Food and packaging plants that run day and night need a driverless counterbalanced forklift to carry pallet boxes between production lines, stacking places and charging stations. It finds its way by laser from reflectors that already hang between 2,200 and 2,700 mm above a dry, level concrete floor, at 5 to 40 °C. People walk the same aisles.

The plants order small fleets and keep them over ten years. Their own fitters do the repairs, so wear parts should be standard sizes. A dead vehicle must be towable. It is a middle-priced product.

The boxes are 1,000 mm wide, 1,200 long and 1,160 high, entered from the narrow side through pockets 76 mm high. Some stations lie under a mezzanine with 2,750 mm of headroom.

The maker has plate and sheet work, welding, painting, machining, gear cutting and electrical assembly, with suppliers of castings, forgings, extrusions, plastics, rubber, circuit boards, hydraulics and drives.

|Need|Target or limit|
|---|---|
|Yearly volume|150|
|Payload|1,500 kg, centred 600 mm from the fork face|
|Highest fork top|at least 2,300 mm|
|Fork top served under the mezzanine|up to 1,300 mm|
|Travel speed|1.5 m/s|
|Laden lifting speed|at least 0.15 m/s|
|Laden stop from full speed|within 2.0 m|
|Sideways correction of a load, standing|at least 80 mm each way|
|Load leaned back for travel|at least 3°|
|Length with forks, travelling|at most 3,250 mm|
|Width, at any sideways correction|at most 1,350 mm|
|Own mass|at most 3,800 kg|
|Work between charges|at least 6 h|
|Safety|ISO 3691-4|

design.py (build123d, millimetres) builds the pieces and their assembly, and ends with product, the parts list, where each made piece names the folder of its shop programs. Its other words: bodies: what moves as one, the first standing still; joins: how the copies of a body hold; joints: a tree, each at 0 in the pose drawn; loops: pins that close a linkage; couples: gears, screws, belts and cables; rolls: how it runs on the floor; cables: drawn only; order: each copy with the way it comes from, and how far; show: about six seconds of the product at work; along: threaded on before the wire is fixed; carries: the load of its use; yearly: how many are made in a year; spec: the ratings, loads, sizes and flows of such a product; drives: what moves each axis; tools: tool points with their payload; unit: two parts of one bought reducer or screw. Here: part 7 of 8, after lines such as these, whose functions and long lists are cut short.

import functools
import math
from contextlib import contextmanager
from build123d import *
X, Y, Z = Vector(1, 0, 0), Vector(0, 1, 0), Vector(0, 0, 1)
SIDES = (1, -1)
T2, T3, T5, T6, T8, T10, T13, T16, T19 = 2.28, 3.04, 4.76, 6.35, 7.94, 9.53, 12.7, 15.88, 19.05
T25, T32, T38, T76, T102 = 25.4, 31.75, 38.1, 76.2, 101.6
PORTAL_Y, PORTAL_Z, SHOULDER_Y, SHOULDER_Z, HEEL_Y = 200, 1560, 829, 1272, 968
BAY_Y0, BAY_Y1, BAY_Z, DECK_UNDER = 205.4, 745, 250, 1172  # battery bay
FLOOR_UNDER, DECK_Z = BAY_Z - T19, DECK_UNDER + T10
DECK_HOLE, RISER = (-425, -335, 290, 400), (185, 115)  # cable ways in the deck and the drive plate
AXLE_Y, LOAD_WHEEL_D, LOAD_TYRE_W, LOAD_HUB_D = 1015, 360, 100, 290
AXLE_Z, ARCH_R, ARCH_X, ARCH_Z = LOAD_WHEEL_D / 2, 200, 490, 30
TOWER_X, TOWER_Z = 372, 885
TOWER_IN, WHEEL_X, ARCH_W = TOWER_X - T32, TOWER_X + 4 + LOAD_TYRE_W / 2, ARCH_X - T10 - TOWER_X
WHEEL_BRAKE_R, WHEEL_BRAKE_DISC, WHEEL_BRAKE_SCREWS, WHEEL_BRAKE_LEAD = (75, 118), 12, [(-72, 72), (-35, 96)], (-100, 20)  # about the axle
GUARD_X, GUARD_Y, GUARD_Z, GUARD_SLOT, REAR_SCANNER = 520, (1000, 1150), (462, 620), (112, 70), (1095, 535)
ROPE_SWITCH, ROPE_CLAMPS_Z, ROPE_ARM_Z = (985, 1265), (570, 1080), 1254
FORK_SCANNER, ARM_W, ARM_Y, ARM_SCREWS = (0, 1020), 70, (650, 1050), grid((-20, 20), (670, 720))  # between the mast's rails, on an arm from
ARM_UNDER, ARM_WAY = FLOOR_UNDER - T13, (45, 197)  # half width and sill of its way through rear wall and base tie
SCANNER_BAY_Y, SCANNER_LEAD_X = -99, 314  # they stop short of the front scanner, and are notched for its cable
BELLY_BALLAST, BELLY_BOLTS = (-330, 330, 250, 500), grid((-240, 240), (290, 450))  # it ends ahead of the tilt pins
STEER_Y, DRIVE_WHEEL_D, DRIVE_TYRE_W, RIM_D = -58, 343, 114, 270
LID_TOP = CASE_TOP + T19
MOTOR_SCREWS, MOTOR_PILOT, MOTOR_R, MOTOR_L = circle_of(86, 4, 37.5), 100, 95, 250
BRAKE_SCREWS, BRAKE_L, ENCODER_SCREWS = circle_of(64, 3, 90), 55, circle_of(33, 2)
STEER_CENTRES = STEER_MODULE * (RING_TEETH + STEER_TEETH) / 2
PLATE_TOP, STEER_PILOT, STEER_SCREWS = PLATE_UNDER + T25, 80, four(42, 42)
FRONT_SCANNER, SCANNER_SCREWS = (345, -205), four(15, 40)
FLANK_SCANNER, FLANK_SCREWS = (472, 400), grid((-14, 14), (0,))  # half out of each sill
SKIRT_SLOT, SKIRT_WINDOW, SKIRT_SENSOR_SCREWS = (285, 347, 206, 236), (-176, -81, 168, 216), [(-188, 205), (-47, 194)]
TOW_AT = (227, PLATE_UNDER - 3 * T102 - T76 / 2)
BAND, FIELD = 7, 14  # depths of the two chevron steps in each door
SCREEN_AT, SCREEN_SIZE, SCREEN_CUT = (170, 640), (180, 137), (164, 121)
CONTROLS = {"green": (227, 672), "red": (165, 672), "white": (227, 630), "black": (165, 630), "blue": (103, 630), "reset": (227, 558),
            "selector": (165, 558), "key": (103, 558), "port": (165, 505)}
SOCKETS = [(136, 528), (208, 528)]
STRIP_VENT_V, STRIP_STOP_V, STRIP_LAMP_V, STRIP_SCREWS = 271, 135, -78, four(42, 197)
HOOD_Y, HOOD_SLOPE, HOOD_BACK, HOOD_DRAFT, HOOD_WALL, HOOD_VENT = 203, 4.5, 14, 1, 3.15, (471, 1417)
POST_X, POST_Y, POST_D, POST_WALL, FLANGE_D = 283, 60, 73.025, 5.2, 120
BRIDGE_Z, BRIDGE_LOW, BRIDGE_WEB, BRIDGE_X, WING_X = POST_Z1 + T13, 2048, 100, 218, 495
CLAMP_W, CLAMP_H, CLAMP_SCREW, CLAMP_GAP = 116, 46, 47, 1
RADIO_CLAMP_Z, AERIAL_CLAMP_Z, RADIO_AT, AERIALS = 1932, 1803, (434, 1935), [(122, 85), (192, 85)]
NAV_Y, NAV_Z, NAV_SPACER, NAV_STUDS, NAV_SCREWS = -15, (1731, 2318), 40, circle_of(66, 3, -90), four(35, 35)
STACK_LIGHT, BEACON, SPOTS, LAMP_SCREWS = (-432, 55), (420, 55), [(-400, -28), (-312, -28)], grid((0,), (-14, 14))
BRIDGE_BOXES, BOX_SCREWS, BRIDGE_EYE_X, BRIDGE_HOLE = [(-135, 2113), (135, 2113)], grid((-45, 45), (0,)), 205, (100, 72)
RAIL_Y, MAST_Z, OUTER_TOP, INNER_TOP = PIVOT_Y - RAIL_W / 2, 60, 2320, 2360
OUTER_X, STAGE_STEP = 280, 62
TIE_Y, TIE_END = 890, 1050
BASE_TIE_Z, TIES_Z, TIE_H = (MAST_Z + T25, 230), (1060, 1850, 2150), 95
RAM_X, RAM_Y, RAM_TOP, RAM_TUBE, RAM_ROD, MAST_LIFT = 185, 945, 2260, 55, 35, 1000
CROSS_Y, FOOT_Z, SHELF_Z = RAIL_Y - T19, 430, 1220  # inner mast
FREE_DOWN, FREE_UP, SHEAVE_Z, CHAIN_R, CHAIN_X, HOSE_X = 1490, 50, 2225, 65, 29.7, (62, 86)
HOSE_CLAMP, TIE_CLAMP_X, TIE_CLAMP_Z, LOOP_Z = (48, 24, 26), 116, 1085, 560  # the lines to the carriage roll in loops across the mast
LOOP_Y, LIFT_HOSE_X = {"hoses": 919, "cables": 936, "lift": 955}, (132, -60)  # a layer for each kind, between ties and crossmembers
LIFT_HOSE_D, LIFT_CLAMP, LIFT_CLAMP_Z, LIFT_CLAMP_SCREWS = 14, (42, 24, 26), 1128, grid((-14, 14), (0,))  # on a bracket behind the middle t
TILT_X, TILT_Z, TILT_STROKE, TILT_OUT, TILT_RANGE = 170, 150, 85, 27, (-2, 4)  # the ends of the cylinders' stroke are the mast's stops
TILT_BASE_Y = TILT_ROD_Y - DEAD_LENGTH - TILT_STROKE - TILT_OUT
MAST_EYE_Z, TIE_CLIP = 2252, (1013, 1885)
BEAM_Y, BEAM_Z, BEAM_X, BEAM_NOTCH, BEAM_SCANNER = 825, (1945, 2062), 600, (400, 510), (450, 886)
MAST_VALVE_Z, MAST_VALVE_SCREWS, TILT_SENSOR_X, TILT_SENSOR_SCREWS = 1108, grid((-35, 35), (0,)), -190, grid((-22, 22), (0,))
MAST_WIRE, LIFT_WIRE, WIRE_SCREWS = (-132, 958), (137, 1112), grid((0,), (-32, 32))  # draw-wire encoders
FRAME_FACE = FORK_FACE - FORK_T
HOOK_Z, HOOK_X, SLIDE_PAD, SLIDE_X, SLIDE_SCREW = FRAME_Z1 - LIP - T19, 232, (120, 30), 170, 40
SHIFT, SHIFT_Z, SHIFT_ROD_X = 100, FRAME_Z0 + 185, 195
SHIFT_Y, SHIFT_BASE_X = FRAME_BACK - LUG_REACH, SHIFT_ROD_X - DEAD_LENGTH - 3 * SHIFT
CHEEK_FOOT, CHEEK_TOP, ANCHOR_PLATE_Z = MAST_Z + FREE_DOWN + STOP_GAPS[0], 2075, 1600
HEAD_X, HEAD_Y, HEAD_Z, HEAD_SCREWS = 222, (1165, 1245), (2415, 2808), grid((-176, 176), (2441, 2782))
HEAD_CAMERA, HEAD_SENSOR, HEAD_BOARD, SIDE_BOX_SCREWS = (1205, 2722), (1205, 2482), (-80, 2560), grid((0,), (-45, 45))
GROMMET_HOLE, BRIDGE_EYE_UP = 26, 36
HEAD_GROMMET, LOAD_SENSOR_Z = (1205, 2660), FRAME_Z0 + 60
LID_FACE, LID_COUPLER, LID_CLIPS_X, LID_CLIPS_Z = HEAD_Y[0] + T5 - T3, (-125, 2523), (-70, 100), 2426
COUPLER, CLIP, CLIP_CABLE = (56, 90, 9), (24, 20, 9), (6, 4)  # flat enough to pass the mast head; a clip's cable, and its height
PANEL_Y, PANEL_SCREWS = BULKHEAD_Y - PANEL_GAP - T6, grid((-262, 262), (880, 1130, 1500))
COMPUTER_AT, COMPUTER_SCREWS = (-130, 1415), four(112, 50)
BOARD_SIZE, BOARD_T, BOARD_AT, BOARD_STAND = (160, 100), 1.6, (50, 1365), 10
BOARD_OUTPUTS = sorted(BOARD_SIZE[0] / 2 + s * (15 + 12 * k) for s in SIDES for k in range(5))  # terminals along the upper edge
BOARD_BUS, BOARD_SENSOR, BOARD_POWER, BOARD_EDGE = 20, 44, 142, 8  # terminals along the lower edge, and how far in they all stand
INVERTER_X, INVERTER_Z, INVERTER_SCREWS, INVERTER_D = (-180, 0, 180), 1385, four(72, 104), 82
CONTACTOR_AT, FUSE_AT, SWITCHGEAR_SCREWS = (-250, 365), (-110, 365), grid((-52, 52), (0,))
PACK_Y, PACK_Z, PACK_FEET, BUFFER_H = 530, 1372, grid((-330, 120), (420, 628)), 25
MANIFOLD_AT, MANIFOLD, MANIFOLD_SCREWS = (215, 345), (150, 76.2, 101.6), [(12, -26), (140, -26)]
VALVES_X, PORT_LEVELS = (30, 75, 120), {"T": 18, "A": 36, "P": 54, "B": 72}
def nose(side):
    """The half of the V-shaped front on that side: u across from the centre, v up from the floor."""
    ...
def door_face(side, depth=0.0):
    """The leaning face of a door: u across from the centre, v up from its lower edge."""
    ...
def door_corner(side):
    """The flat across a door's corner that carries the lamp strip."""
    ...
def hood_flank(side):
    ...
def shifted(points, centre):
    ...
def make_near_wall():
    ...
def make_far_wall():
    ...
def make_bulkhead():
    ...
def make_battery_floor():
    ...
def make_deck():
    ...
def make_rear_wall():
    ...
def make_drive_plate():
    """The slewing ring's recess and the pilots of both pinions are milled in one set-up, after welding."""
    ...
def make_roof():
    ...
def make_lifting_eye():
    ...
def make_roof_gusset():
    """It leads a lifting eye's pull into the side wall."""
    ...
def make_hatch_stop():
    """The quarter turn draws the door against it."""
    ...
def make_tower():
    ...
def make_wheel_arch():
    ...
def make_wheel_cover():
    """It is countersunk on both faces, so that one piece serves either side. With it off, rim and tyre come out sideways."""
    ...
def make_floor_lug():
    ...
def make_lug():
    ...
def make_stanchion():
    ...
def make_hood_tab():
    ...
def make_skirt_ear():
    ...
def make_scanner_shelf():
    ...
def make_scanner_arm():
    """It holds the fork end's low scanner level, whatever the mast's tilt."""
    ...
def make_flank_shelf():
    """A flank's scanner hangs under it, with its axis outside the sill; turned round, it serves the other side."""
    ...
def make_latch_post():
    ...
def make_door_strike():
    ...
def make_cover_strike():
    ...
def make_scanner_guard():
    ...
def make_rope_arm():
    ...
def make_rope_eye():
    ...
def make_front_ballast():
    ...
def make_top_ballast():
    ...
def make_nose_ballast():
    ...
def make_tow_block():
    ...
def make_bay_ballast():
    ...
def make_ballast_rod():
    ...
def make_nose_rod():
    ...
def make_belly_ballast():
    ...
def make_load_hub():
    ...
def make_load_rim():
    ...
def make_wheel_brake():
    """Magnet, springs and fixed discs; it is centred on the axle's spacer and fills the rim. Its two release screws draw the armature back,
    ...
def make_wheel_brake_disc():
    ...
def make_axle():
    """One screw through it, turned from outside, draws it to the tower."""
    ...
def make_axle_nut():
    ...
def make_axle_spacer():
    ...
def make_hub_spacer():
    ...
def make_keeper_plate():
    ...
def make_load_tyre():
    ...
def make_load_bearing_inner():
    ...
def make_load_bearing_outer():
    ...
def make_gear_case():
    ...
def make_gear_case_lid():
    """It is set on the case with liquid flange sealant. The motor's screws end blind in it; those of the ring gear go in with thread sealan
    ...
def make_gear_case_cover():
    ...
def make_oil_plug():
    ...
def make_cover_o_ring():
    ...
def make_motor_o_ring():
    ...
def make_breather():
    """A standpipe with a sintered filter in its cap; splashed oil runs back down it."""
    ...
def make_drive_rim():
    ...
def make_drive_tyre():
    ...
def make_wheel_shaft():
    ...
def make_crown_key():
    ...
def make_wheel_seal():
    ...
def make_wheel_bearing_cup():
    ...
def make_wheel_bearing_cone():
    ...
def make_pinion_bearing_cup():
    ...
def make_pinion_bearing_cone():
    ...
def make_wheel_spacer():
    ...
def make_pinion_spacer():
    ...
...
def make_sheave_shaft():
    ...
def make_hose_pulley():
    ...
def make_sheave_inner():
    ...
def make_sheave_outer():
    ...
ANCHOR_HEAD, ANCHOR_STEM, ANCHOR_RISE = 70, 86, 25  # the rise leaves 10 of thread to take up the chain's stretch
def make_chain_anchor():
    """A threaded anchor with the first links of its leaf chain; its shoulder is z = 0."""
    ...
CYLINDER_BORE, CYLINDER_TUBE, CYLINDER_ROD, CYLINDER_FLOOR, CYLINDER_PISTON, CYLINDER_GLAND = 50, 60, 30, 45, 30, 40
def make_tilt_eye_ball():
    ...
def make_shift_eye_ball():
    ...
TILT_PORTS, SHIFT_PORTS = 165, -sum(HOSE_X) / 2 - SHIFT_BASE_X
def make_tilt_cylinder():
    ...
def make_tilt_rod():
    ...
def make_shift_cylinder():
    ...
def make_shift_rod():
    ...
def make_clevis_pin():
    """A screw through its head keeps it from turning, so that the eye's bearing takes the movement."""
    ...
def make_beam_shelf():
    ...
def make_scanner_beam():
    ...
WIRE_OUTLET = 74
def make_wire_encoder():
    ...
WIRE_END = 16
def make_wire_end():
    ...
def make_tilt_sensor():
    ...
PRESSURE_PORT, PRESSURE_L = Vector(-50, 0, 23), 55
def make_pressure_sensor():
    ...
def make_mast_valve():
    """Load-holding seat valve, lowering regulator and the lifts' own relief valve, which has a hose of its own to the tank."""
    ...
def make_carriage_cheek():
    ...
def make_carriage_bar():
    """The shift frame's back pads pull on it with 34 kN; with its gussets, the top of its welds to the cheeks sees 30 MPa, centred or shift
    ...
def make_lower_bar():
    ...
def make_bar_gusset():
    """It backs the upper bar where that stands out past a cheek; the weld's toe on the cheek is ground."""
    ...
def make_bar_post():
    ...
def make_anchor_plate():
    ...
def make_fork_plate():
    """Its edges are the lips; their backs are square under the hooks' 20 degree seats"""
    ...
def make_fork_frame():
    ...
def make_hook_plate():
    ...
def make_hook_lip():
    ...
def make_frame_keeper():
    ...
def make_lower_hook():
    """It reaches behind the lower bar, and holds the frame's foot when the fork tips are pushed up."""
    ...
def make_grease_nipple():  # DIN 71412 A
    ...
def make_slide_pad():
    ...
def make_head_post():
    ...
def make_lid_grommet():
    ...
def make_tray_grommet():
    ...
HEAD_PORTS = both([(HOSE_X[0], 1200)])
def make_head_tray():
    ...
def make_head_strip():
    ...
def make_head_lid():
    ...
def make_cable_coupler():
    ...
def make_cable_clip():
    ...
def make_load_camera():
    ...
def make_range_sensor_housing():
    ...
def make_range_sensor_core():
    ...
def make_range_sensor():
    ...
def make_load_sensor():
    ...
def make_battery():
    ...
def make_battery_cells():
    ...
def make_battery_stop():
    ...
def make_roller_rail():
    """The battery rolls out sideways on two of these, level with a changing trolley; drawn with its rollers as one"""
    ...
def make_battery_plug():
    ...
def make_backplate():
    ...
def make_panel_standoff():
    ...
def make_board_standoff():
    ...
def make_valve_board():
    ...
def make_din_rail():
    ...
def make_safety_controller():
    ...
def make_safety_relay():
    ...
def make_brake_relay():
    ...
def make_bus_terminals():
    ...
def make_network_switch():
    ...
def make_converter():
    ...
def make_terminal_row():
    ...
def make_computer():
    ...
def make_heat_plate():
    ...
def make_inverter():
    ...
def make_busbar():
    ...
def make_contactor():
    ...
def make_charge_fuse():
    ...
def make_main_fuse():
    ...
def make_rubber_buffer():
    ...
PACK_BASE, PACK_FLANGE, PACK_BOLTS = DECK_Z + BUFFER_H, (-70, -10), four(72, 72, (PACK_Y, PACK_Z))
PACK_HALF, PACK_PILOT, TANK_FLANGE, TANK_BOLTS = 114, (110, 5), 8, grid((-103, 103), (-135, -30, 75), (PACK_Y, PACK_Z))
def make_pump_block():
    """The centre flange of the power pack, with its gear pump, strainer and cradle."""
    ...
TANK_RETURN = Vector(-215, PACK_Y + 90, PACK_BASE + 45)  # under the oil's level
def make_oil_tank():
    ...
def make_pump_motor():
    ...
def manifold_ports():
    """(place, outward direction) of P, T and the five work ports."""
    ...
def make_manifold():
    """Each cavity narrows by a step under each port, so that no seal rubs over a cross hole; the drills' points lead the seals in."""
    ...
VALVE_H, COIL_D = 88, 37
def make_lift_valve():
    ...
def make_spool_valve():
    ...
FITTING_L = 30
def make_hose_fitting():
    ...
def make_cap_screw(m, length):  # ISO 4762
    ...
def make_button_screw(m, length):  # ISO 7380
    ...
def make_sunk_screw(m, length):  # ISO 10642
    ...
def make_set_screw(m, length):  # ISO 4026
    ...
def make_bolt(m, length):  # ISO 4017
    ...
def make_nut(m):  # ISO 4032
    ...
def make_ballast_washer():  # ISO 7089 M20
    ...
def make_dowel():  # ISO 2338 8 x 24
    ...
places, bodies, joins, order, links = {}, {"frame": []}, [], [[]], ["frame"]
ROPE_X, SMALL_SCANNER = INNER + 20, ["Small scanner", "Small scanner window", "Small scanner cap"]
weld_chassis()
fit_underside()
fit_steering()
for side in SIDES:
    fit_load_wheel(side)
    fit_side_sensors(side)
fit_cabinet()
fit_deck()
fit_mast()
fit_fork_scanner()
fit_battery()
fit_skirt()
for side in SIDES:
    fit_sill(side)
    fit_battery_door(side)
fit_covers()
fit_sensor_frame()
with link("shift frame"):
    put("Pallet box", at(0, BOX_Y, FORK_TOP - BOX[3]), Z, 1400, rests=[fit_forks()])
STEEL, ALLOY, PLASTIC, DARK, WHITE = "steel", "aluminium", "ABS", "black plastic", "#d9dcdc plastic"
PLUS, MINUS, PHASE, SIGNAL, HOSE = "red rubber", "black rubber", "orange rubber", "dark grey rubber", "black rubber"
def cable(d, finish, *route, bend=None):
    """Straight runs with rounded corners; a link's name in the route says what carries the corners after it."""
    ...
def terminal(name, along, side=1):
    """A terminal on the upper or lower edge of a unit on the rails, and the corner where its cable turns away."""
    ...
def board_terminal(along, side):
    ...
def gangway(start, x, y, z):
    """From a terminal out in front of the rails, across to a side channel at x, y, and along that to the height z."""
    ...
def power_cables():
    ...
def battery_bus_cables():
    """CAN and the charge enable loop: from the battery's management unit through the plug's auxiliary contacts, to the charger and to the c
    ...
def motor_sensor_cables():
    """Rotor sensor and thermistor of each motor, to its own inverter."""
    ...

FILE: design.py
def cabinet_cables():
    safety, bus, row = (functools.partial(terminal, name) for name in ("Safety controller", "Bus terminals", "Terminal row"))
    computer = lambda along: (Vector(COMPUTER_AT[0] + along, PANEL_Y - 20, COMPUTER_AT[1] - 70), Vector(COMPUTER_AT[0] + along, PANEL_Y - 20, COMPUTER_AT[1] - 95))
    for start, end in ((row(-150), safety(40, -1)), (row(-60), bus(-40, -1)), (row(140), terminal("Network switch", -15, -1)), (bus(-90), computer(80)), (safety(30), computer(-10))):
        cable(5, SIGNAL, *start, *end[::-1])
    for start, end in ((terminal("Converter", 25, -1), row(-150, -1)), (terminal("Network switch", -20), computer(55)), (bus(60), board_terminal(BOARD_BUS, -1))):
        cable(5, SIGNAL, *start, *([(start[1].X, 60, start[1].Z), (end[1].X, 60, end[1].Z)]), *end[::-1])
    cable(5, SIGNAL, *gangway(row(-135), -265, 45, COMPUTER_AT[1]), (-265, PANEL_Y - 30, COMPUTER_AT[1]), (COMPUTER_AT[0] - 102, PANEL_Y - 30, COMPUTER_AT[1]))
    relay, brakes = (functools.partial(terminal, name) for name in ("Safety relay", "Brake relay"))
    cable(6, PLUS, *row(155), *relay(6, -1)[::-1])
    for d, start, end, y in ((5, safety(62), relay(-7), 45), (6, relay(7), board_terminal(BOARD_POWER, -1), 60), (6, relay(0), brakes(-6), 33), (5, safety(54), brakes(6), 21)):
        cable(d, SIGNAL, *start, (start[1].X, y, start[1].Z), (end[1].X, y, end[1].Z), *end[::-1])
    top = LID_TOP + MOTOR_L + BRAKE_L
    for k, (start, end) in enumerate(((safety(55, -1), Vector(0, STEER_Y, top + 36)), (brakes(0, -1), Vector(50, STEER_Y, top)))):
        cable(6, SIGNAL, *gangway(start, end.X, 10 - 10 * k, 930), (end.X, STEER_Y, 930), "drive unit", end)
    cable(6, SIGNAL, *gangway(safety(30, -1), STEER_CENTRES, -10, 800), (STEER_CENTRES, STEER_Y, 760), (STEER_CENTRES, STEER_Y, PLATE_TOP + 68))
    (x, y), (u, v), under, across = RISER, (SCANNER_LEAD_X, FRONT_SCANNER[1]), TOW_AT[1] - T76 / 2 - 15, (BAY_Y0 + BELLY_BALLAST[2]) / 2
    flank_x, flank_y = FLANK_SCANNER
    cable(7, SIGNAL, *gangway(safety(19, -1), x, 20, 850), (x, y - 10, 820), (x, y - 10, under), (u, y - 10, under), (u, SCANNER_BAY_Y + 30, under), (u, SCANNER_BAY_Y + 30, 200), (u, v + 55, 200))
    level = ARM_UNDER - 6
    cable(6, SIGNAL, *gangway(safety(-19, -1), 10 - x, 20, 850), (10 - x, y - 10, 820), (10 - x, y - 10, 180), (10 - x, across + 10, 180), (-350, across + 10, 180), (-350, 620, level),
          (0, 620, level), (0, FORK_SCANNER[1] - 50, level))
    for s in SIDES:
        cable(6, SIGNAL, *gangway(safety(8 * s, -1), s * (x + 8), 10, 870), (s * x, y + 10, 840), (s * x, y + 10, 200), (s * x, across, 200), (s * 370, across, 200), (s * 370, flank_y, 146), (s * (flank_x - 50), flank_y, 146))
    spot = nose(-1).from_local_coords((-130, SKIRT_WINDOW[3] + 8, -T5 - 9))
    cable(5, SIGNAL, *row(-130, -1), (spot.X, 20, 900), (spot.X, -200, 900), (spot.X, -200, 620), (spot.X, spot.Y, 560), spot)


def through_deck(start, s, lane, level):
    """From a terminal through the bulkhead's window and along the deck's edge to the rear wall."""
    return [*gangway(start, s * (lane - 22), 80 - (level - 1200) / 2, level), (s * (lane - 22), 245, level), (s * lane, 285, level), (s * lane, 680, level), (s * (lane - 36), 730, level)]


def deck_cables():
    safety, bus = (functools.partial(terminal, name) for name in ("Safety controller", "Bus terminals"))
    for k, x in enumerate(VALVES_X):
        level = 1300 - 7 * k
        cable(5, SIGNAL, *gangway(board_terminal(BOARD_OUTPUTS[3 + k], 1), 305 + 7 * k, 70, level), (305 + 7 * k, 290, level), (MANIFOLD_AT[0] + x, 305, 1405),
              (MANIFOLD_AT[0] + x, MANIFOLD_AT[1], 1405), (MANIFOLD_AT[0] + x, MANIFOLD_AT[1], DECK_Z + MANIFOLD[2] + VALVE_H))
    for k, (output, x) in enumerate(zip((7, 2, 8), VALVES_X)):
        coil = Vector(MANIFOLD_AT[0] + x, MANIFOLD_AT[1] - COIL_D / 2, DECK_Z + MANIFOLD[2] + 34)
        cable(5, SIGNAL, *gangway(board_terminal(BOARD_OUTPUTS[output], 1), 348 + 7 * k, 70, 1290 - 8 * k), (348 + 7 * k, 262 + 10 * k, 1290 - 8 * k), (coil.X, 300, coil.Z), coil)
    side_y = BAY_Y0 + T10 + 35
    cable(6, SIGNAL, *gangway(bus(95), 335, 90, 1270), (335, side_y, 1270), (335, side_y, INVERTER_Z + 60), (INVERTER_X[2] + 82, side_y, INVERTER_Z + 60))
    cable(6, "yellow rubber", *gangway(safety(-38), -380, 85, 1285), (-380, side_y, 1285), (-380, side_y, INVERTER_Z + 20), (INVERTER_X[0] - 82, side_y, INVERTER_Z + 20))  # safe torque off
    for x in INVERTER_X[:2]:
        for finish, level in ((SIGNAL, INVERTER_Z + 60), ("yellow rubber", INVERTER_Z + 20)):
            cable(6, finish, (x + 82, side_y, level), (x + 98, side_y, level))
    cable(5, SIGNAL, *gangway(safety(-55), -305, 95, 1232), (-305, 255, 1232), (-325, 300, 1232), (-325, CONTACTOR_AT[1], 1232), (CONTACTOR_AT[0] - 40, CONTACTOR_AT[1], 1232))
    for k, s in enumerate(SIDES):
        fan = hood_flank(s).from_local_coords((s * (HOOD_VENT[0] - 55), HOOD_VENT[1] - SHOULDER_Z, -22))
        cable(4, SIGNAL, *gangway(bus(20 * s), s * 400, 55, 1305), (s * 400, 250, 1305), (fan.X, 330, fan.Z), fan)
        x = s * (TOWER_X + 55)
        cable(7, SIGNAL, *through_deck(safety(-45 - 8 * k, -1), s, 424, 1205), (s * 388, 800, 1205), (x, 830, 900), (x, 830, 700), (x, REAR_SCANNER[0], 700), (x, REAR_SCANNER[0], REAR_SCANNER[1] + 40))
        x, (y, z) = s * (TOWER_IN - 20), shifted([WHEEL_BRAKE_LEAD], (AXLE_Y, AXLE_Z))[0]
        cable(6, SIGNAL, *through_deck(terminal("Brake relay", 7 * s, -1), s, 414, 1205), (s * 378, 790, 1205), (x, 790, 1000), (x, 790, 330), (x, y, z), (s * TOWER_X, y, z))
        y, z = ROPE_SWITCH
        cable(6, SIGNAL, *through_deck(safety(-28 - 8 * k, -1), s, 424, 1216), (s * 388, 840, 1216), (s * ROPE_X, 900, 1222), (s * ROPE_X, y - 20, 1222))
        cable(3, "red rubber", (s * ROPE_X, y, z - 112), *[(s * ROPE_X, y, level) for level in ROPE_CLAMPS_Z[::-1]], (s * ROPE_X, y, AXLE_Z + ARCH_R + 22))

def door_cables(s):
    field, corner, inward = door_face(s, FIELD).offset(T2), door_corner(s).offset(T2), -door_face(s).z_dir
    block_at = lambda plane, u, v, depth=32: plane.from_local_coords((u, v, -depth))

    def loom(d, start, end, back, level):
        cable(d, SIGNAL, *gangway(start, s * (372 + d), 30 + 3 * d, level), (s * (372 + d), -5, level), end + back * 45, end)

    if s > 0:
        loom(7, terminal("Network switch", 15), block_at(field, *SCREEN_AT, 40), inward, 1360)
        loom(5, terminal("Terminal row", 125), block_at(field, SCREEN_AT[0] + 40, SCREEN_AT[1], 40), inward, 1345)
        chain = SOCKETS[::-1]
    else:
        chain = [(-u, v) for u, v in (CONTROLS[key] for key in ("green", "red", "black", "white", "reset", "selector", "key", "blue"))]
        loom(7, terminal("Network switch", 25), block_at(field, -CONTROLS["port"][0], CONTROLS["port"][1], 46), inward, 1195)
    loom(9, terminal("Terminal row", 110 * s), block_at(field, *chain[0], 46), inward, 1240)
    for a, b in zip(chain, chain[1:]):
        way = (Vector(b) - Vector(a)).normalized()
        reach = min(15 / max(abs(way.X), 1e-6), 18 / max(abs(way.Y), 1e-6))
        cable(5, SIGNAL, *(block_at(field, p.X, p.Y) for p in (Vector(a) + way * reach, Vector(b) - way * reach)))
    loom(6, terminal("Safety controller", 10 * s - 20), block_at(corner, 0, STRIP_STOP_V, 46), -corner.z_dir, 1290)
    loom(5, terminal("Terminal row", 95 * s), block_at(corner, 0, STRIP_LAMP_V, 46), -corner.z_dir, 1020)
    for k in SIDES:
        fan = block_at(corner, 0, k * STRIP_VENT_V, 28)
        loom(4, terminal("Terminal row", (72 + 8 * k) * s), fan, -corner.z_dir, fan.Z - 20)


def sensor_frame_cables():
    top, (hole_x, hole_y) = BRIDGE_Z + T8, BRIDGE_HOLE

    def up_post(start, s, du, dv, level):
        return [*gangway(start, s * POST_X + du, POST_Y + dv, level)]

    for s, start, box_top in ((1, terminal("Network switch", 0), 54), (-1, terminal("Bus terminals", -70), 40)):
        cable(9, SIGNAL, *up_post(start, s, -10 * s, 0, top + BRIDGE_EYE_UP), (s * 170, POST_Y, top + BRIDGE_EYE_UP), (s * hole_x, hole_y, top + BRIDGE_EYE_UP), (s * hole_x, hole_y, BRIDGE_BOXES[0][1] + box_top))
    for s, (x, y) in zip(SIDES, (BEACON, STACK_LIGHT)):
        cable(5, SIGNAL, *up_post(terminal("Bus terminals", 35 * s), s, 12 * s, 0, top + 24), (x, y, top + 24), (x, y, BRIDGE_Z))
    level = NAV_Z[1] + T13 + NAV_SPACER + T8 + 10
    cable(7, "yellow rubber", *up_post(terminal("Network switch", -10), 1, 0, -14, top + 26), (POST_X - 45, 14, top + 26), (125, NAV_Y, top + 12), (112, NAV_Y, level), (46, NAV_Y, level))
    cable(6, PLUS, *up_post(terminal("Terminal row", 60), 1, 0, 14, top + 45), (POST_X - 50, POST_Y + 38, top + 45), (hole_x + 8, POST_Y + 38, top + 45), (hole_x + 8, hole_y, top + 20), (hole_x + 8, hole_y, BRIDGE_BOXES[0][1] + 54))
    feed = Vector(BRIDGE_BOXES[1][0] - 35, BRIDGE_WEB - 84, BRIDGE_BOXES[1][1] + 20)
    cable(5, SIGNAL, feed, (feed.X, NAV_Y - 12, feed.Z), (feed.X, NAV_Y - 12, level), (46, NAV_Y - 12, level))
    port = Vector(BRIDGE_BOXES[0][0], BRIDGE_WEB - 60, BRIDGE_BOXES[0][1]) + Vector(SPLITTER_PORTS[0][0], 0, SPLITTER_PORTS[0][1])
    level = BRIDGE_LOW - T16 + 50
    cable(5, SIGNAL, port, (port.X, -40, port.Z), (SPOTS[1][0] + 70, -40, level), (SPOTS[1][0] + 36, -40, level))
    cable(5, SIGNAL, (SPOTS[1][0] - 36, -40, level), (SPOTS[0][0] + 36, -40, level))
    x, y, z = RADIO_AT[0] - 36, POST_Y + CLAMP_H - 22, RADIO_AT[1] - 45
    cable(5, PLUS, (165, BRIDGE_WEB - 84, 2080), (165, -18, 2080), (165, -18, z + 20), (x - 32, -18, z + 20), (x - 32, y, z + 20), (x, y, z + 20))
    cable(6, SIGNAL, (180, BRIDGE_WEB - 84, 2080), (180, -10, 2080), (180, -10, z), (x - 32, -10, z), (x - 32, y, z), (x, y, z))
    for k, (u, v) in enumerate(AERIALS):
        level = AERIAL_CLAMP_Z + T16 + T6 + 6
        cable(4, PLUS, (x + 20 + 20 * k, y, RADIO_AT[1] - 73), (x + 20 + 20 * k, y, level), (x + 20 + 20 * k, 142 - 8 * k, level), (u, 142 - 8 * k, level), (u, v + 16, level))


LOOP_R = 110


def rolling_loop(fixed, moving, layer):
    """A half circle across the mast, from a leg on the outer mast to one on the inner; it rises half as far as the lift."""
    low = LOOP_Z - abs(fixed - moving) / 2
    return [(fixed, layer, LOOP_Z + 300), (fixed, layer, low), "inner mast", (moving, layer, low)]


def over_pulley(x, layer, level):
    """Over the middle tie to its clamp, round the loop, up to the chain shelf's clamp and over the ram's head."""
    fixed, front, top = -x - math.copysign(TIE_CLAMP_X - CLAMP_X, x), TIE_Y + T16 + HOSE_CLAMP[2] / 2, SHEAVE_Z + CHAIN_R
    return [(fixed, 790, level), "mast", (fixed, front, level), (fixed, front, TIE_CLAMP_Z - 80), *rolling_loop(fixed, x, layer), (x, layer, SHELF_Z - 190), (x, CLAMP_Y, SHELF_Z - 45),
            (x, CLAMP_Y, SHELF_Z + T25 + 15), "lift ram", (x, chain_y(-1), top), (x, chain_y(1), top), "carriage"]


def mast_cables():
    safety, bus = (functools.partial(terminal, name) for name in ("Safety controller", "Bus terminals"))
    board = lambda u: Vector(HEAD_BOARD[0] + u, HEAD_Y[1] - T5 - BOARD_STAND - BOARD_T, HEAD_BOARD[1] + BOARD_EDGE)
    (x, y), inlet, over = max(HEAD_PORTS), HEAD_Z[0] + 30, CHEEK_TOP + 10
    cable(10, SIGNAL, *through_deck(bus(68, -1), -1, 414, 1258), (-378, 790, 1258), *over_pulley(x, LOOP_Y["cables"], 1258), (x, chain_y(1), over), (x, y, over + 120), (x, y, inlet),
          (x, y - 8, board(0).Z), board(BOARD_POWER), bend=LOOP_R)
    cable(5, SIGNAL, "carriage", board(BOARD_POWER - 4), board(BOARD_POWER - 4) + Vector(0, -20, -25), board(BOARD_BUS + 6) + Vector(0, -20, -25), board(BOARD_BUS + 6))  # the same cable's CAN pair
    x, behind, camera = HOSE_X[1], SHIFT_Y - 52, Vector(HEAD_X, *HEAD_CAMERA)
    cable(8, "green rubber", *through_deck(terminal("Network switch", 10, -1), -1, 414, 1246), (-378, 778, 1246), *over_pulley(x, LOOP_Y["cables"], 1246), (x, chain_y(1), over), (4 - HOSE_X[0], y, over + 140),
          (4 - HOSE_X[0], y, inlet + 50), (150, y, inlet + 90), (150, camera.Y, camera.Z - 4), camera - Z * 4, bend=LOOP_R)
    cable(5, SIGNAL, "carriage", (0, SHIFT_Y - CYLINDER_TUBE / 2, SHIFT_Z), (0, behind, SHIFT_Z), (0, behind, HOOK_Z + 40), (-75, behind, over + 40), (-4 - HOSE_X[0], y, over + 160),
          (-4 - HOSE_X[0], y, inlet), (-4 - HOSE_X[0], y + 9, board(0).Z), board(BOARD_BUS - 6))
    level = SHIFT_Z - 52
    cable(5, SIGNAL, "carriage", (20, SHIFT_Y - CYLINDER_TUBE / 2, SHIFT_Z), (20, behind - 6, SHIFT_Z), (x, behind - 6, level), "shift frame", (x, FRAME_FACE + 16, level),
          (x, FRAME_FACE + 16, LOAD_SENSOR_Z), (15, FRAME_FACE + 16, LOAD_SENSOR_Z))
    start, (y, z), (u, v), (d, height) = board(BOARD_POWER + 4), HEAD_GROMMET, LID_COUPLER, CLIP_CABLE
    face, foot, side = LID_FACE - height, v - COUPLER[1] / 2, HEAD_X + 22
    cable(d, WHITE, "carriage", start, (start.X, y + 6, start.Z), (start.X, y + 6, z + 40), (-120, y - 3, z + 6), (-side, y - 3, z + 6), (-side, face, z + 6), (u - 65, face, z + 6),
          (u - 55, face, foot - 25), (u - 14, face, foot - 25), (u - 14, face, foot))
    cable(d, WHITE, "carriage", (u + 14, face, foot), (u + 14, face, LID_CLIPS_Z), (side, face, LID_CLIPS_Z), (side, camera.Y, LID_CLIPS_Z), (side, camera.Y, camera.Z - 73))
    x, z = -HEAD_X - 150, z - 3
    cable(7, WHITE, "carriage", board(BOARD_SENSOR), (board(BOARD_SENSOR).X, y, board(0).Z), (-120, y, z), (x, y, z), (x, y, HEAD_SENSOR[1] - 90),
          (-HEAD_X - 108, y, HEAD_SENSOR[1] - 90), (-HEAD_X - 108, y, HEAD_SENSOR[1] - 55))
    x = PRESSURE_PORT.X - PRESSURE_L
    cable(5, "yellow rubber", *through_deck(safety(-63, -1), -1, 414, 1222), (-378, 815, 1222), "mast", (x - 35, TIE_Y - 40, 1222), (x - 35, TIE_Y - 23, MAST_VALVE_Z), (x, TIE_Y - 23, MAST_VALVE_Z))
    cable(5, SIGNAL, *through_deck(board_terminal(BOARD_OUTPUTS[6], 1), -1, 424, 1232), (-388, 800, 1232), (0, 790, 1255), "mast", (0, TIE_Y - 23, 1255), (0, TIE_Y - 23, MAST_VALVE_Z + 100))
    cable(6, SIGNAL, *through_deck(bus(-95, -1), -1, 424, 1243), (-388, 830, 1243), "mast", (TILT_SENSOR_X, TIE_Y - 12, 1243), (TILT_SENSOR_X, TIE_Y - 12, MAST_VALVE_Z + 22))
    x, y = MAST_WIRE
    cable(6, SIGNAL, "mast", (TILT_SENSOR_X, TIE_Y - 12, MAST_VALVE_Z - 22), (TILT_SENSOR_X, TIE_Y - 12, 1000), (x - 16, y - 30, 900), (x - 16, y, 300), (x - 16, y, BASE_TIE_Z[0] + 62))
    cable(1.5, STEEL, "mast", (x, y, BASE_TIE_Z[0] + WIRE_OUTLET), "inner mast", (x, y, INNER_TOP - WIRE_END))
    x, y = LIFT_WIRE
    layer = LOOP_Y["cables"]
    cable(6, SIGNAL, "mast", (TILT_SENSOR_X + 15, TIE_Y - 12, MAST_VALVE_Z + 15), (-80, TIE_Y - 12, MAST_VALVE_Z + 15), (-80, TIE_Y - 12, 1195), (-40, layer, 1195), *rolling_loop(-40, 40, layer),
          (40, layer, SHELF_Z), (x, layer, SHELF_Z + 170), (x, RAIL_Y - 10, SHELF_Z + 280), (x, RAIL_Y - 10, INNER_TOP - 40), (x, y - 25, INNER_TOP - 40), bend=50)
    cable(1.5, STEEL, "inner mast", (x, y, INNER_TOP - WIRE_OUTLET), "carriage", (x, y, CHEEK_TOP + WIRE_END))
    for k, s in enumerate(SIDES):
        x, level = s * (OUTER_X + T16 + height), BEAM_Z[1] - 30
        cable(6, PLUS, *through_deck(safety(-60 + 8 * k), s, 424, 1256), (s * 388, 850, 1256), "mast", (x, 900, 1400), (x, TIE_CLIP[0], TIES_Z[1] - 100), (x, TIE_CLIP[0], level), (x, 900, level),
              (s * (BEAM_SCANNER[0] - 45), 900, level))
        cable(CHAIN_D, "blackened steel", "inner mast", (s * CHAIN_X, chain_y(-1), SHELF_Z + T25 + ANCHOR_RISE + ANCHOR_HEAD), "lift ram", (s * CHAIN_X, chain_y(-1), SHEAVE_Z + CHAIN_R),
              (s * CHAIN_X, chain_y(1), SHEAVE_Z + CHAIN_R), "carriage", (s * CHAIN_X, chain_y(1), ANCHOR_PLATE_Z + T25 + ANCHOR_RISE + ANCHOR_HEAD))


def hoses():
    pressure, tank, lift, tilt_a, tilt_b, shift_a, shift_b = (Vector(*MANIFOLD_AT, DECK_Z) + place + out * FITTING_L for place, out in manifold_ports())
    x, y = sum(PACK_FLANGE) / 2, PACK_Y - PACK_HALF
    cable(16, HOSE, pressure, pressure - X * 60, (x + 15, pressure.Y, 1300), (x + 15, y, 1300))
    cable(16, HOSE, tank, tank - X * 100, (x + 15, tank.Y, 1230), (x + 15, y, 1230))
    valve_y, under = TIE_Y - 23, MAST_VALVE_Z - 38
    cable(16, HOSE, lift, (lift.X, 830, lift.Z), "mast", (lift.X - 30, valve_y, MAST_VALVE_Z - 18), (50, valve_y, MAST_VALVE_Z - 18))
    back = TANK_RETURN + Y * FITTING_L
    cable(14, HOSE, "mast", (-34, valve_y, MAST_VALVE_Z + 38), (-34, valve_y, 1215), (-110, 795, 1215), "frame", (back.X, 795, 1215), (back.X, 700, back.Z), back)  # from the lifts' relief valve
    for s in SIDES:
        level = BASE_TIE_Z[0] + 190
        cable(14, HOSE, "mast", (s * 32, valve_y, under), (s * 32, 850, level), (s * RAM_X, 850, level), (s * RAM_X, RAM_Y - 38, level))
    (fixed, moving), y, end = LIFT_HOSE_X, LOOP_Y["lift"], FOOT_Z + LIFT_PORT - 30
    low = end - 15 - (fixed - moving) / 2
    port_z, outside, over = MAST_VALVE_Z + 20, fixed + 20, MAST_VALVE_Z + 155  # it climbs over the middle tie, outside and above the other loops, to its clamp
    cable(LIFT_HOSE_D, HOSE, "mast", (50, valve_y, port_z), (outside, valve_y, port_z), (outside, valve_y, over), (fixed, y, over), (fixed, y, LOOP_Z + 380), (fixed, y, low),
          "inner mast", (moving, y, low), (moving, y, end), bend=LOOP_R)
    port_y, port_z = TILT_BASE_Y + TILT_PORTS + 24, TILT_Z + 42
    for k, port in enumerate((tilt_a, tilt_b)):
        x, y = TILT_X + 10 - 20 * k, 804 + 14 * k
        cable(10, HOSE, port, (port.X, y - 12, port.Z), (port.X, y - 12, 600), (x, y, 400), "near tilt cylinder", (x, y, port_z), (x, port_y, port_z))
        y = port_y - 12 - 14 * k
        cable(10, HOSE, "near tilt cylinder", (TILT_X - 20, port_y - 5, port_z), (TILT_X - 60, port_y + 10 + 12 * k, port_z), "far tilt cylinder", (60 - TILT_X, port_y + 10 + 12 * k, port_z), (20 - TILT_X, port_y - 5, port_z))
    for k, (port, x) in enumerate(zip((shift_a, shift_b), HOSE_X)):
        level = 1236 + 20 * k
        cable(HOSE_D, HOSE, port, (port.X, 700, port.Z), (port.X, 790, level), *over_pulley(-x, LOOP_Y["hoses"], level), (-x, chain_y(1), SHIFT_Z + 140), (-x, SHIFT_Y - 42, SHIFT_Z + 60),
              (-x, SHIFT_Y - 42, SHIFT_Z + 20), bend=LOOP_R)


power_cables()
battery_bus_cables()
motor_sensor_cables()
cabinet_cables()
deck_cables()
for side in SIDES:
    door_cables(side)
sensor_frame_cables()
mast_cables()
hoses()


def placed(name, piece):
    return [place * piece for place in places[name]]


if __name__ == "__main__":
    assembly = Compound(children=[
        *placed("Battery floor", make_battery_floor()),  # Battery floor
        *placed("Bulkhead", make_bulkhead()),  # Bulkhead
        *placed("Rear wall", make_rear_wall()),  # Rear wall
        *placed("Deck", make_deck()),  # Deck
        *placed("Drive plate", make_drive_plate()),  # Drive plate
        *placed("Floor lug", make_floor_lug()),  # Floor lug
        *placed("Stanchion", make_stanchion()),  # Stanchion
        *placed("Latch post", make_latch_post()),  # Latch post
        *placed("Tower", make_tower()),  # Tower
        *placed("Near wall", make_near_wall()),  # Near wall
        *placed("Wheel arch", make_wheel_arch()),  # Wheel arch
        *placed("Axle nut", make_axle_nut()),  # Axle nut
        *placed("Hatch stop", make_hatch_stop()),  # Hatch stop
        *placed("Roof gusset", make_roof_gusset()),  # Roof gusset
        *placed("Wheel cover", make_wheel_cover()),  # Wheel cover
        *placed("Scanner guard", make_scanner_guard()),  # Scanner guard
        *placed("Rope arm", make_rope_arm()),  # Rope arm
        *placed("Rope eye", make_rope_eye()),  # Rope eye
        *placed("Hood tab", make_hood_tab()),  # Hood tab
        *placed("Skirt ear", make_skirt_ear()),  # Skirt ear
        *placed("Scanner shelf", make_scanner_shelf()),  # Scanner shelf
        *placed("Door strike", make_door_strike()),  # Door strike
        *placed("Cover strike", make_cover_strike()),  # Cover strike
        *placed("Far wall", make_far_wall()),  # Far wall
        *placed("Flank shelf", make_flank_shelf()),  # Flank shelf
        *placed("Roof", make_roof()),  # Roof
        *placed("Lifting eye", make_lifting_eye()),  # Lifting eye
        *placed("Post pad", make_post_pad()),  # Post pad
        *placed("Floor scanner", make_floor_scanner()),  # Floor scanner
        *placed("Floor scanner window", make_floor_scanner_window()),  # Floor scanner window
        *placed("Floor scanner cap", make_floor_scanner_cap()),  # Floor scanner cap
        *placed("Cap screw M6x20", make_cap_screw(6, 20)),  # Cap screw M6x20
        *placed("Small scanner", make_small_scanner()),  # Small scanner
        *placed("Small scanner window", make_small_scanner_window()),  # Small scanner window
        *placed("Small scanner cap", make_small_scanner_cap()),  # Small scanner cap
        *placed("Sunk screw M5x20", make_sunk_screw(5, 20)),  # Sunk screw M5x20
        *placed("Tilt cylinder", make_tilt_cylinder()),  # Tilt cylinder
        *placed("Tilt rod", make_tilt_rod()),  # Tilt rod
        *placed("Tilt eye ball", make_tilt_eye_ball()),  # Tilt eye ball
        *placed("Clevis pin", make_clevis_pin()),  # Clevis pin
        *placed("Cap screw M5x16", make_cap_screw(5, 16)),  # Cap screw M5x16
        *placed("Circlip 25", make_circlip_25()),  # Circlip 25
        *placed("Belly ballast", make_belly_ballast()),  # Belly ballast
        *placed("Bolt M16x170", make_bolt(16, 170)),  # Bolt M16x170
        *placed("Front ballast", make_front_ballast()),  # Front ballast
        *placed("Top ballast", make_top_ballast()),  # Top ballast
        *placed("Nose ballast", make_nose_ballast()),  # Nose ballast
        *placed("Tow block", make_tow_block()),  # Tow block
        *placed("Guard hanger", make_guard_hanger()),  # Guard hanger
        *placed("Nose rod", make_nose_rod()),  # Nose rod
        *placed("Ballast washer", make_ballast_washer()),  # Ballast washer
        *placed("Nut M20", make_nut(20)),  # Nut M20
        *placed("Ballast rod", make_ballast_rod()),  # Ballast rod
        *placed("Steering motor", make_steering_motor()),  # Steering motor
        *placed("Steering shaft", make_steering_shaft()),  # Steering shaft
        *placed("Bolt M8x30", make_bolt(8, 30)),  # Bolt M8x30
        *placed("Steering pinion", make_steering_pinion()),  # Steering pinion
        *placed("Gear washer", make_gear_washer()),  # Gear washer
        *placed("Cap screw M8x20", make_cap_screw(8, 20)),  # Cap screw M8x20
        *placed("Steering encoder", make_steering_encoder()),  # Steering encoder
        *placed("Steering encoder shaft", make_steering_encoder_shaft()),  # Steering encoder shaft
        *placed("Sensor pinion", make_sensor_pinion()),  # Sensor pinion
        *placed("Pinion washer", make_pinion_washer()),  # Pinion washer
        *placed("Button screw M6x16", make_button_screw(6, 16)),  # Button screw M6x16
        *placed("Gear case", make_gear_case()),  # Gear case
        *placed("Wheel bearing cup", make_wheel_bearing_cup()),  # Wheel bearing cup
        *placed("Wheel bearing cone", make_wheel_bearing_cone()),  # Wheel bearing cone
        *placed("Wheel seal", make_wheel_seal()),  # Wheel seal
        *placed("Wheel shaft", make_wheel_shaft()),  # Wheel shaft
        *placed("Wheel spacer", make_wheel_spacer()),  # Wheel spacer
        *placed("Crown shim", make_crown_shim()),  # Crown shim
        *placed("Crown key", make_crown_key()),  # Crown key
        *placed("Crown wheel", make_crown_wheel()),  # Crown wheel
        *placed("Keeper plate", make_keeper_plate()),  # Keeper plate
        *placed("Bolt M16x35", make_bolt(16, 35)),  # Bolt M16x35
        *placed("Pinion shim", make_pinion_shim()),  # Pinion shim
        *placed("Pinion sleeve", make_pinion_sleeve()),  # Pinion sleeve
        *placed("Pinion bearing cup", make_pinion_bearing_cup()),  # Pinion bearing cup
        *placed("Pinion bearing cone", make_pinion_bearing_cone()),  # Pinion bearing cone
        *placed("Bevel pinion", make_bevel_pinion()),  # Bevel pinion
        *placed("Pinion spacer", make_pinion_spacer()),  # Pinion spacer
        *placed("Sunk screw M6x20", make_sunk_screw(6, 20)),  # Sunk screw M6x20
        *placed("Pinion key", make_pinion_key()),  # Pinion key
        *placed("Shaft gear", make_shaft_gear()),  # Shaft gear
        *placed("Pinion nut", make_pinion_nut()),  # Pinion nut
        *placed("Gear case cover", make_gear_case_cover()),  # Gear case cover
        *placed("Cover O-ring", make_cover_o_ring()),  # Cover O-ring
        *placed("Oil plug", make_oil_plug()),  # Oil plug
        *placed("Cap screw M8x25", make_cap_screw(8, 25)),  # Cap screw M8x25
        *placed("Gear case lid", make_gear_case_lid()),  # Gear case lid
        *placed("Traction motor", make_traction_motor()),  # Traction motor
        *placed("Traction rotor", make_traction_rotor()),  # Traction rotor
        *placed("Motor O-ring", make_motor_o_ring()),  # Motor O-ring
        *placed("Cap screw M8x30", make_cap_screw(8, 30)),  # Cap screw M8x30
        *placed("Breather", make_breather()),  # Breather
        *placed("Motor pinion", make_motor_pinion()),  # Motor pinion
        *placed("Dowel", make_dowel()),  # Dowel
        *placed("Steering gear", make_steering_gear()),  # Steering gear
        *placed("Slewing ring inner", make_slewing_ring_inner()),  # Slewing ring inner
        *placed("Slewing ring outer", make_slewing_ring_outer()),  # Slewing ring outer
        *placed("Cap screw M10x80", make_cap_screw(10, 80)),  # Cap screw M10x80
        *placed("Brake", make_brake()),  # Brake
        *placed("Brake disc", make_brake_disc()),  # Brake disc
        *placed("Cap screw M8x70", make_cap_screw(8, 70)),  # Cap screw M8x70
        *placed("Traction encoder", make_traction_encoder()),  # Traction encoder
        *placed("Cap screw M4x10", make_cap_screw(4, 10)),  # Cap screw M4x10
        *placed("Drive rim", make_drive_rim()),  # Drive rim
        *placed("Drive tyre", make_drive_tyre()),  # Drive tyre
        *placed("Bolt M12x30", make_bolt(12, 30)),  # Bolt M12x30
        *placed("Cap screw M12x50", make_cap_screw(12, 50)),  # Cap screw M12x50
        *placed("Load hub", make_load_hub()),  # Load hub
        *placed("Load bearing outer", make_load_bearing_outer()),  # Load bearing outer
        *placed("Load bearing inner", make_load_bearing_inner()),  # Load bearing inner
        *placed("Hub spacer", make_hub_spacer()),  # Hub spacer
        *placed("Wheel brake disc", make_wheel_brake_disc()),  # Wheel brake disc
        *placed("Wheel brake", make_wheel_brake()),  # Wheel brake
        *placed("Load rim", make_load_rim()),  # Load rim
        *placed("Load tyre", make_load_tyre()),  # Load tyre
        *placed("Cap screw M10x40", make_cap_screw(10, 40)),  # Cap screw M10x40
        *placed("Axle spacer", make_axle_spacer()),  # Axle spacer
        *placed("Axle", make_axle()),  # Axle
        *placed("Cap screw M16x150", make_cap_screw(16, 150)),  # Cap screw M16x150
        *placed("Cap screw M10x50", make_cap_screw(10, 50)),  # Cap screw M10x50
        *placed("Sunk screw M5x25", make_sunk_screw(5, 25)),  # Sunk screw M5x25
        *placed("Button screw M5x25", make_button_screw(5, 25)),  # Button screw M5x25
        *placed("Button screw M6x10", make_button_screw(6, 10)),  # Button screw M6x10
        *placed("Cap screw M5x40", make_cap_screw(5, 40)),  # Cap screw M5x40
        *placed("Rope switch", make_rope_switch()),  # Rope switch
        *placed("Rope switch lamp", make_rope_switch_lamp()),  # Rope switch lamp
        *placed("Cap screw M5x20", make_cap_screw(5, 20)),  # Cap screw M5x20
        *placed("Rope clamp", make_rope_clamp()),  # Rope clamp
        *placed("Panel standoff", make_panel_standoff()),  # Panel standoff
        *placed("Backplate", make_backplate()),  # Backplate
        *placed("Computer", make_computer()),  # Computer
        *placed("Cap screw M5x10", make_cap_screw(5, 10)),  # Cap screw M5x10
        *placed("Board standoff", make_board_standoff()),  # Board standoff
        *placed("Valve board", make_valve_board()),  # Valve board
        *placed("Cap screw M3x6", make_cap_screw(3, 6)),  # Cap screw M3x6
        *placed("DIN rail", make_din_rail()),  # DIN rail
        *placed("Button screw M5x8", make_button_screw(5, 8)),  # Button screw M5x8
        *placed("Safety controller", make_safety_controller()),  # Safety controller
        *placed("Bus terminals", make_bus_terminals()),  # Bus terminals
        *placed("Network switch", make_network_switch()),  # Network switch
        *placed("Safety relay", make_safety_relay()),  # Safety relay
        *placed("Brake relay", make_brake_relay()),  # Brake relay
        *placed("Converter", make_converter()),  # Converter
        *placed("Terminal row", make_terminal_row()),  # Terminal row
        *placed("Cap screw M6x16", make_cap_screw(6, 16)),  # Cap screw M6x16
        *placed("Heat plate", make_heat_plate()),  # Heat plate
        *placed("Inverter", make_inverter()),  # Inverter
        *placed("Busbar", make_busbar()),  # Busbar
        *placed("Bolt M8x16", make_bolt(8, 16)),  # Bolt M8x16
        *placed("Contactor", make_contactor()),  # Contactor
        *placed("Cap screw M6x12", make_cap_screw(6, 12)),  # Cap screw M6x12
        *placed("Main fuse", make_main_fuse()),  # Main fuse
        *placed("Rubber buffer", make_rubber_buffer()),  # Rubber buffer
        *placed("Pump block", make_pump_block()),  # Pump block
        *placed("Oil tank", make_oil_tank()),  # Oil tank
        *placed("Pump motor", make_pump_motor()),  # Pump motor
        *placed("Cap screw M10x45", make_cap_screw(10, 45)),  # Cap screw M10x45
        *placed("Cap screw M8x16", make_cap_screw(8, 16)),  # Cap screw M8x16
        *placed("Manifold", make_manifold()),  # Manifold
        *placed("Hose fitting", make_hose_fitting()),  # Hose fitting
        *placed("Lift valve", make_lift_valve()),  # Lift valve
        *placed("Spool valve", make_spool_valve()),  # Spool valve
        *placed("Cap screw M8x110", make_cap_screw(8, 110)),  # Cap screw M8x110
        *placed("Charge fuse", make_charge_fuse()),  # Charge fuse
        *placed("Battery plug", make_battery_plug()),  # Battery plug
        *placed("Cap screw M6x40", make_cap_screw(6, 40)),  # Cap screw M6x40
        *placed("Mast sole", make_mast_sole()),  # Mast sole
        *placed("Outer rail", make_outer_rail()),  # Outer rail
        *placed("Base tie", make_base_tie()),  # Base tie
        *placed("Middle tie", make_middle_tie()),  # Middle tie
        *placed("Upper tie", make_upper_tie()),  # Upper tie
        *placed("Top tie", make_top_tie()),  # Top tie
        *placed("Lug", make_lug()),  # Lug
        *placed("Beam shelf", make_beam_shelf()),  # Beam shelf
        *placed("Hose bracket", make_hose_bracket()),  # Hose bracket
        *placed("Trunnion", make_trunnion()),  # Trunnion

        *placed("Wire encoder", make_wire_encoder()),  # Wire encoder
        *placed("Cap screw M5x12", make_cap_screw(5, 12)),  # Cap screw M5x12
        *placed("Hose clamp", make_hose_clamp()),  # Hose clamp
        *placed("Lift hose clamp", make_lift_hose_clamp()),  # Lift hose clamp
        *placed("Cable clip", make_cable_clip()),  # Cable clip
        *placed("Cap screw M6x35", make_cap_screw(6, 35)),  # Cap screw M6x35
        *placed("Mast ram", make_mast_ram()),  # Mast ram
        *placed("Mast ram rod", make_mast_ram_rod()),  # Mast ram rod
        *placed("Lifting ring", make_lifting_ring()),  # Lifting ring
        *placed("Pivot block", make_pivot_block()),  # Pivot block
        *placed("Pivot bush", make_pivot_bush()),  # Pivot bush
        *placed("Pivot ball", make_pivot_ball()),  # Pivot ball
        *placed("Cap screw M12x40", make_cap_screw(12, 40)),  # Cap screw M12x40
        *placed("Button screw M8x25", make_button_screw(8, 25)),  # Button screw M8x25
        *placed("Button screw M6x12", make_button_screw(6, 12)),  # Button screw M6x12
        *placed("Mast valve", make_mast_valve()),  # Mast valve
        *placed("Cap screw M8x60", make_cap_screw(8, 60)),  # Cap screw M8x60
        *placed("Pressure sensor", make_pressure_sensor()),  # Pressure sensor
        *placed("Tilt sensor", make_tilt_sensor()),  # Tilt sensor
        *placed("Scanner beam", make_scanner_beam()),  # Scanner beam
        *placed("Button screw M5x16", make_button_screw(5, 16)),  # Button screw M5x16
        *placed("Foot crossmember", make_foot_crossmember()),  # Foot crossmember
        *placed("Inner rail", make_inner_rail()),  # Inner rail
        *placed("Chain crossmember", make_chain_crossmember()),  # Chain crossmember
        *placed("Cylinder shelf", make_cylinder_shelf()),  # Cylinder shelf
        *placed("Shelf gusset", make_shelf_gusset()),  # Shelf gusset
        *placed("Chain shelf", make_chain_shelf()),  # Chain shelf
        *placed("Mast head", make_mast_head()),  # Mast head
        *placed("Upper stop", make_upper_stop()),  # Upper stop
        *placed("Roller stub", make_roller_stub()),  # Roller stub
        *placed("Mast roller inner", make_mast_roller_inner()),  # Mast roller inner
        *placed("Mast roller outer", make_mast_roller_outer()),  # Mast roller outer
        *placed("Circlip 45", make_circlip_45()),  # Circlip 45
        *placed("Side pad", make_side_pad()),  # Side pad
        *placed("Set screw M12x40", make_set_screw(12, 40)),  # Set screw M12x40
        *placed("Nut M12", make_nut(12)),  # Nut M12
        *placed("Chain anchor", make_chain_anchor()),  # Chain anchor
        *placed("Nut M16", make_nut(16)),  # Nut M16
        *placed("Lift cylinder", make_lift_cylinder()),  # Lift cylinder
        *placed("Lift rod", make_lift_rod()),  # Lift rod
        *placed("Cylinder guide", make_cylinder_guide()),  # Cylinder guide
        *placed("Sheave shaft", make_sheave_shaft()),  # Sheave shaft
        *placed("Sheave inner", make_sheave_inner()),  # Sheave inner
        *placed("Sheave outer", make_sheave_outer()),  # Sheave outer
        *placed("Hose pulley", make_hose_pulley()),  # Hose pulley
        *placed("Circlip 40", make_circlip_40()),  # Circlip 40
        *placed("Chain guard", make_chain_guard()),  # Chain guard
        *placed("Cap screw M10x30", make_cap_screw(10, 30)),  # Cap screw M10x30
        *placed("Wire end", make_wire_end()),  # Wire end
        *placed("Anchor plate", make_anchor_plate()),  # Anchor plate
        *placed("Carriage cheek", make_carriage_cheek()),  # Carriage cheek
        *placed("Carriage bar", make_carriage_bar()),  # Carriage bar
        *placed("Lower bar", make_lower_bar()),  # Lower bar
        *placed("Bar gusset", make_bar_gusset()),  # Bar gusset
        *placed("Bar post", make_bar_post()),  # Bar post
        *placed("Head post", make_head_post()),  # Head post
        *placed("Head tray", make_head_tray()),  # Head tray
        *placed("Head strip", make_head_strip()),  # Head strip
        *placed("Tray grommet", make_tray_grommet()),  # Tray grommet
        *placed("Head lid", make_head_lid()),  # Head lid
        *placed("Lid grommet", make_lid_grommet()),  # Lid grommet
        *placed("Cable coupler", make_cable_coupler()),  # Cable coupler
        *placed("Load camera", make_load_camera()),  # Load camera
        *placed("Range sensor housing", make_range_sensor_housing()),  # Range sensor housing
        *placed("Range sensor core", make_range_sensor_core()),  # Range sensor core
        *placed("Range sensor", make_range_sensor()),  # Range sensor
        *placed("Button screw M5x12", make_button_screw(5, 12)),  # Button screw M5x12
        *placed("Button screw M8x12", make_button_screw(8, 12)),  # Button screw M8x12
        *placed("Fork frame", make_fork_frame()),  # Fork frame
        *placed("Fork plate", make_fork_plate()),  # Fork plate
        *placed("Hook plate", make_hook_plate()),  # Hook plate
        *placed("Hook lip", make_hook_lip()),  # Hook lip
        *placed("Frame keeper", make_frame_keeper()),  # Frame keeper
        *placed("Lower hook", make_lower_hook()),  # Lower hook
        *placed("Slide pad", make_slide_pad()),  # Slide pad
        *placed("Cap screw M6x25", make_cap_screw(6, 25)),  # Cap screw M6x25
        *placed("Grease nipple", make_grease_nipple()),  # Grease nipple
        *placed("Sunk screw M6x30", make_sunk_screw(6, 30)),  # Sunk screw M6x30
        *placed("Shift cylinder", make_shift_cylinder()),  # Shift cylinder
        *placed("Shift rod", make_shift_rod()),  # Shift rod
        *placed("Shift eye ball", make_shift_eye_ball()),  # Shift eye ball
        *placed("Load sensor", make_load_sensor()),  # Load sensor
        *placed("Lower stop", make_lower_stop()),  # Lower stop
        *placed("Scanner arm", make_scanner_arm()),  # Scanner arm
        *placed("Cap screw M10x25", make_cap_screw(10, 25)),  # Cap screw M10x25
        *placed("Cap screw M16x50", make_cap_screw(16, 50)),  # Cap screw M16x50
        *placed("Bay ballast", make_bay_ballast()),  # Bay ballast
        *placed("Roller rail", make_roller_rail()),  # Roller rail
        *placed("Battery stop", make_battery_stop()),  # Battery stop
        *placed("Battery", make_battery()),  # Battery
        *placed("Battery cells", make_battery_cells()),  # Battery cells
        *placed("Skirt", make_skirt()),  # Skirt
        *placed("Foot guard", make_foot_guard()),  # Foot guard
        *placed("Guard tab", make_guard_tab()),  # Guard tab
        *placed("Tow cup", make_tow_cup()),  # Tow cup
        *placed("Tow washer", make_tow_washer()),  # Tow washer
        *placed("Bolt M16x55", make_bolt(16, 55)),  # Bolt M16x55
        *placed("Floor spot", make_floor_spot()),  # Floor spot
        *placed("Floor spot lens", make_floor_spot_lens()),  # Floor spot lens
        *placed("Button screw M8x16", make_button_screw(8, 16)),  # Button screw M8x16
        *placed("Sill", make_sill()),  # Sill
        *placed("Sill bumper", make_sill_bumper()),  # Sill bumper
        *placed("Button screw M6x20", make_button_screw(6, 20)),  # Button screw M6x20
        *placed("Nut M6", make_nut(6)),  # Nut M6
        *placed("Rubbing strip", make_rubbing_strip()),  # Rubbing strip
        *placed("Charger door", make_charger_door()),  # Charger door
        *placed("Hatch hinge moving", make_hatch_hinge_moving()),  # Hatch hinge moving
        *placed("Hatch hinge fixed", make_hatch_hinge_fixed()),  # Hatch hinge fixed
        *placed("Nut M5", make_nut(5)),  # Nut M5
        *placed("Quarter turn", make_quarter_turn()),  # Quarter turn
        *placed("Quarter turn nut", make_quarter_turn_nut()),  # Quarter turn nut
        *placed("Charging pad", make_charging_pad()),  # Charging pad
        *placed("Charging pad face", make_charging_pad_face()),  # Charging pad face
        *placed("Charging pad screw", make_charging_pad_screw()),  # Charging pad screw
        *placed("Quarter turn cam", make_quarter_turn_cam()),  # Quarter turn cam
        *placed("Battery door", make_battery_door()),  # Battery door
        *placed("Lower cover", make_lower_cover()),  # Lower cover
        *placed("Cover vent", make_cover_vent()),  # Cover vent
        *placed("Latch", make_latch()),  # Latch
        *placed("Cap screw M6x10", make_cap_screw(6, 10)),  # Cap screw M6x10
        *placed("Right hinge pin", make_right_hinge_pin()),  # Right hinge pin
        *placed("Right door", make_right_door()),  # Right door
        *placed("Right hinge socket", make_right_hinge_socket()),  # Right hinge socket
        *placed("Screen plate", make_screen_plate()),  # Screen plate
        *placed("Door sleeve", make_door_sleeve()),  # Door sleeve
        *placed("Button screw M4x12", make_button_screw(4, 12)),  # Button screw M4x12
        *placed("Nut M4", make_nut(4)),  # Nut M4
        *placed("Screen", make_screen()),  # Screen
        *placed("Screen glass", make_screen_glass()),  # Screen glass
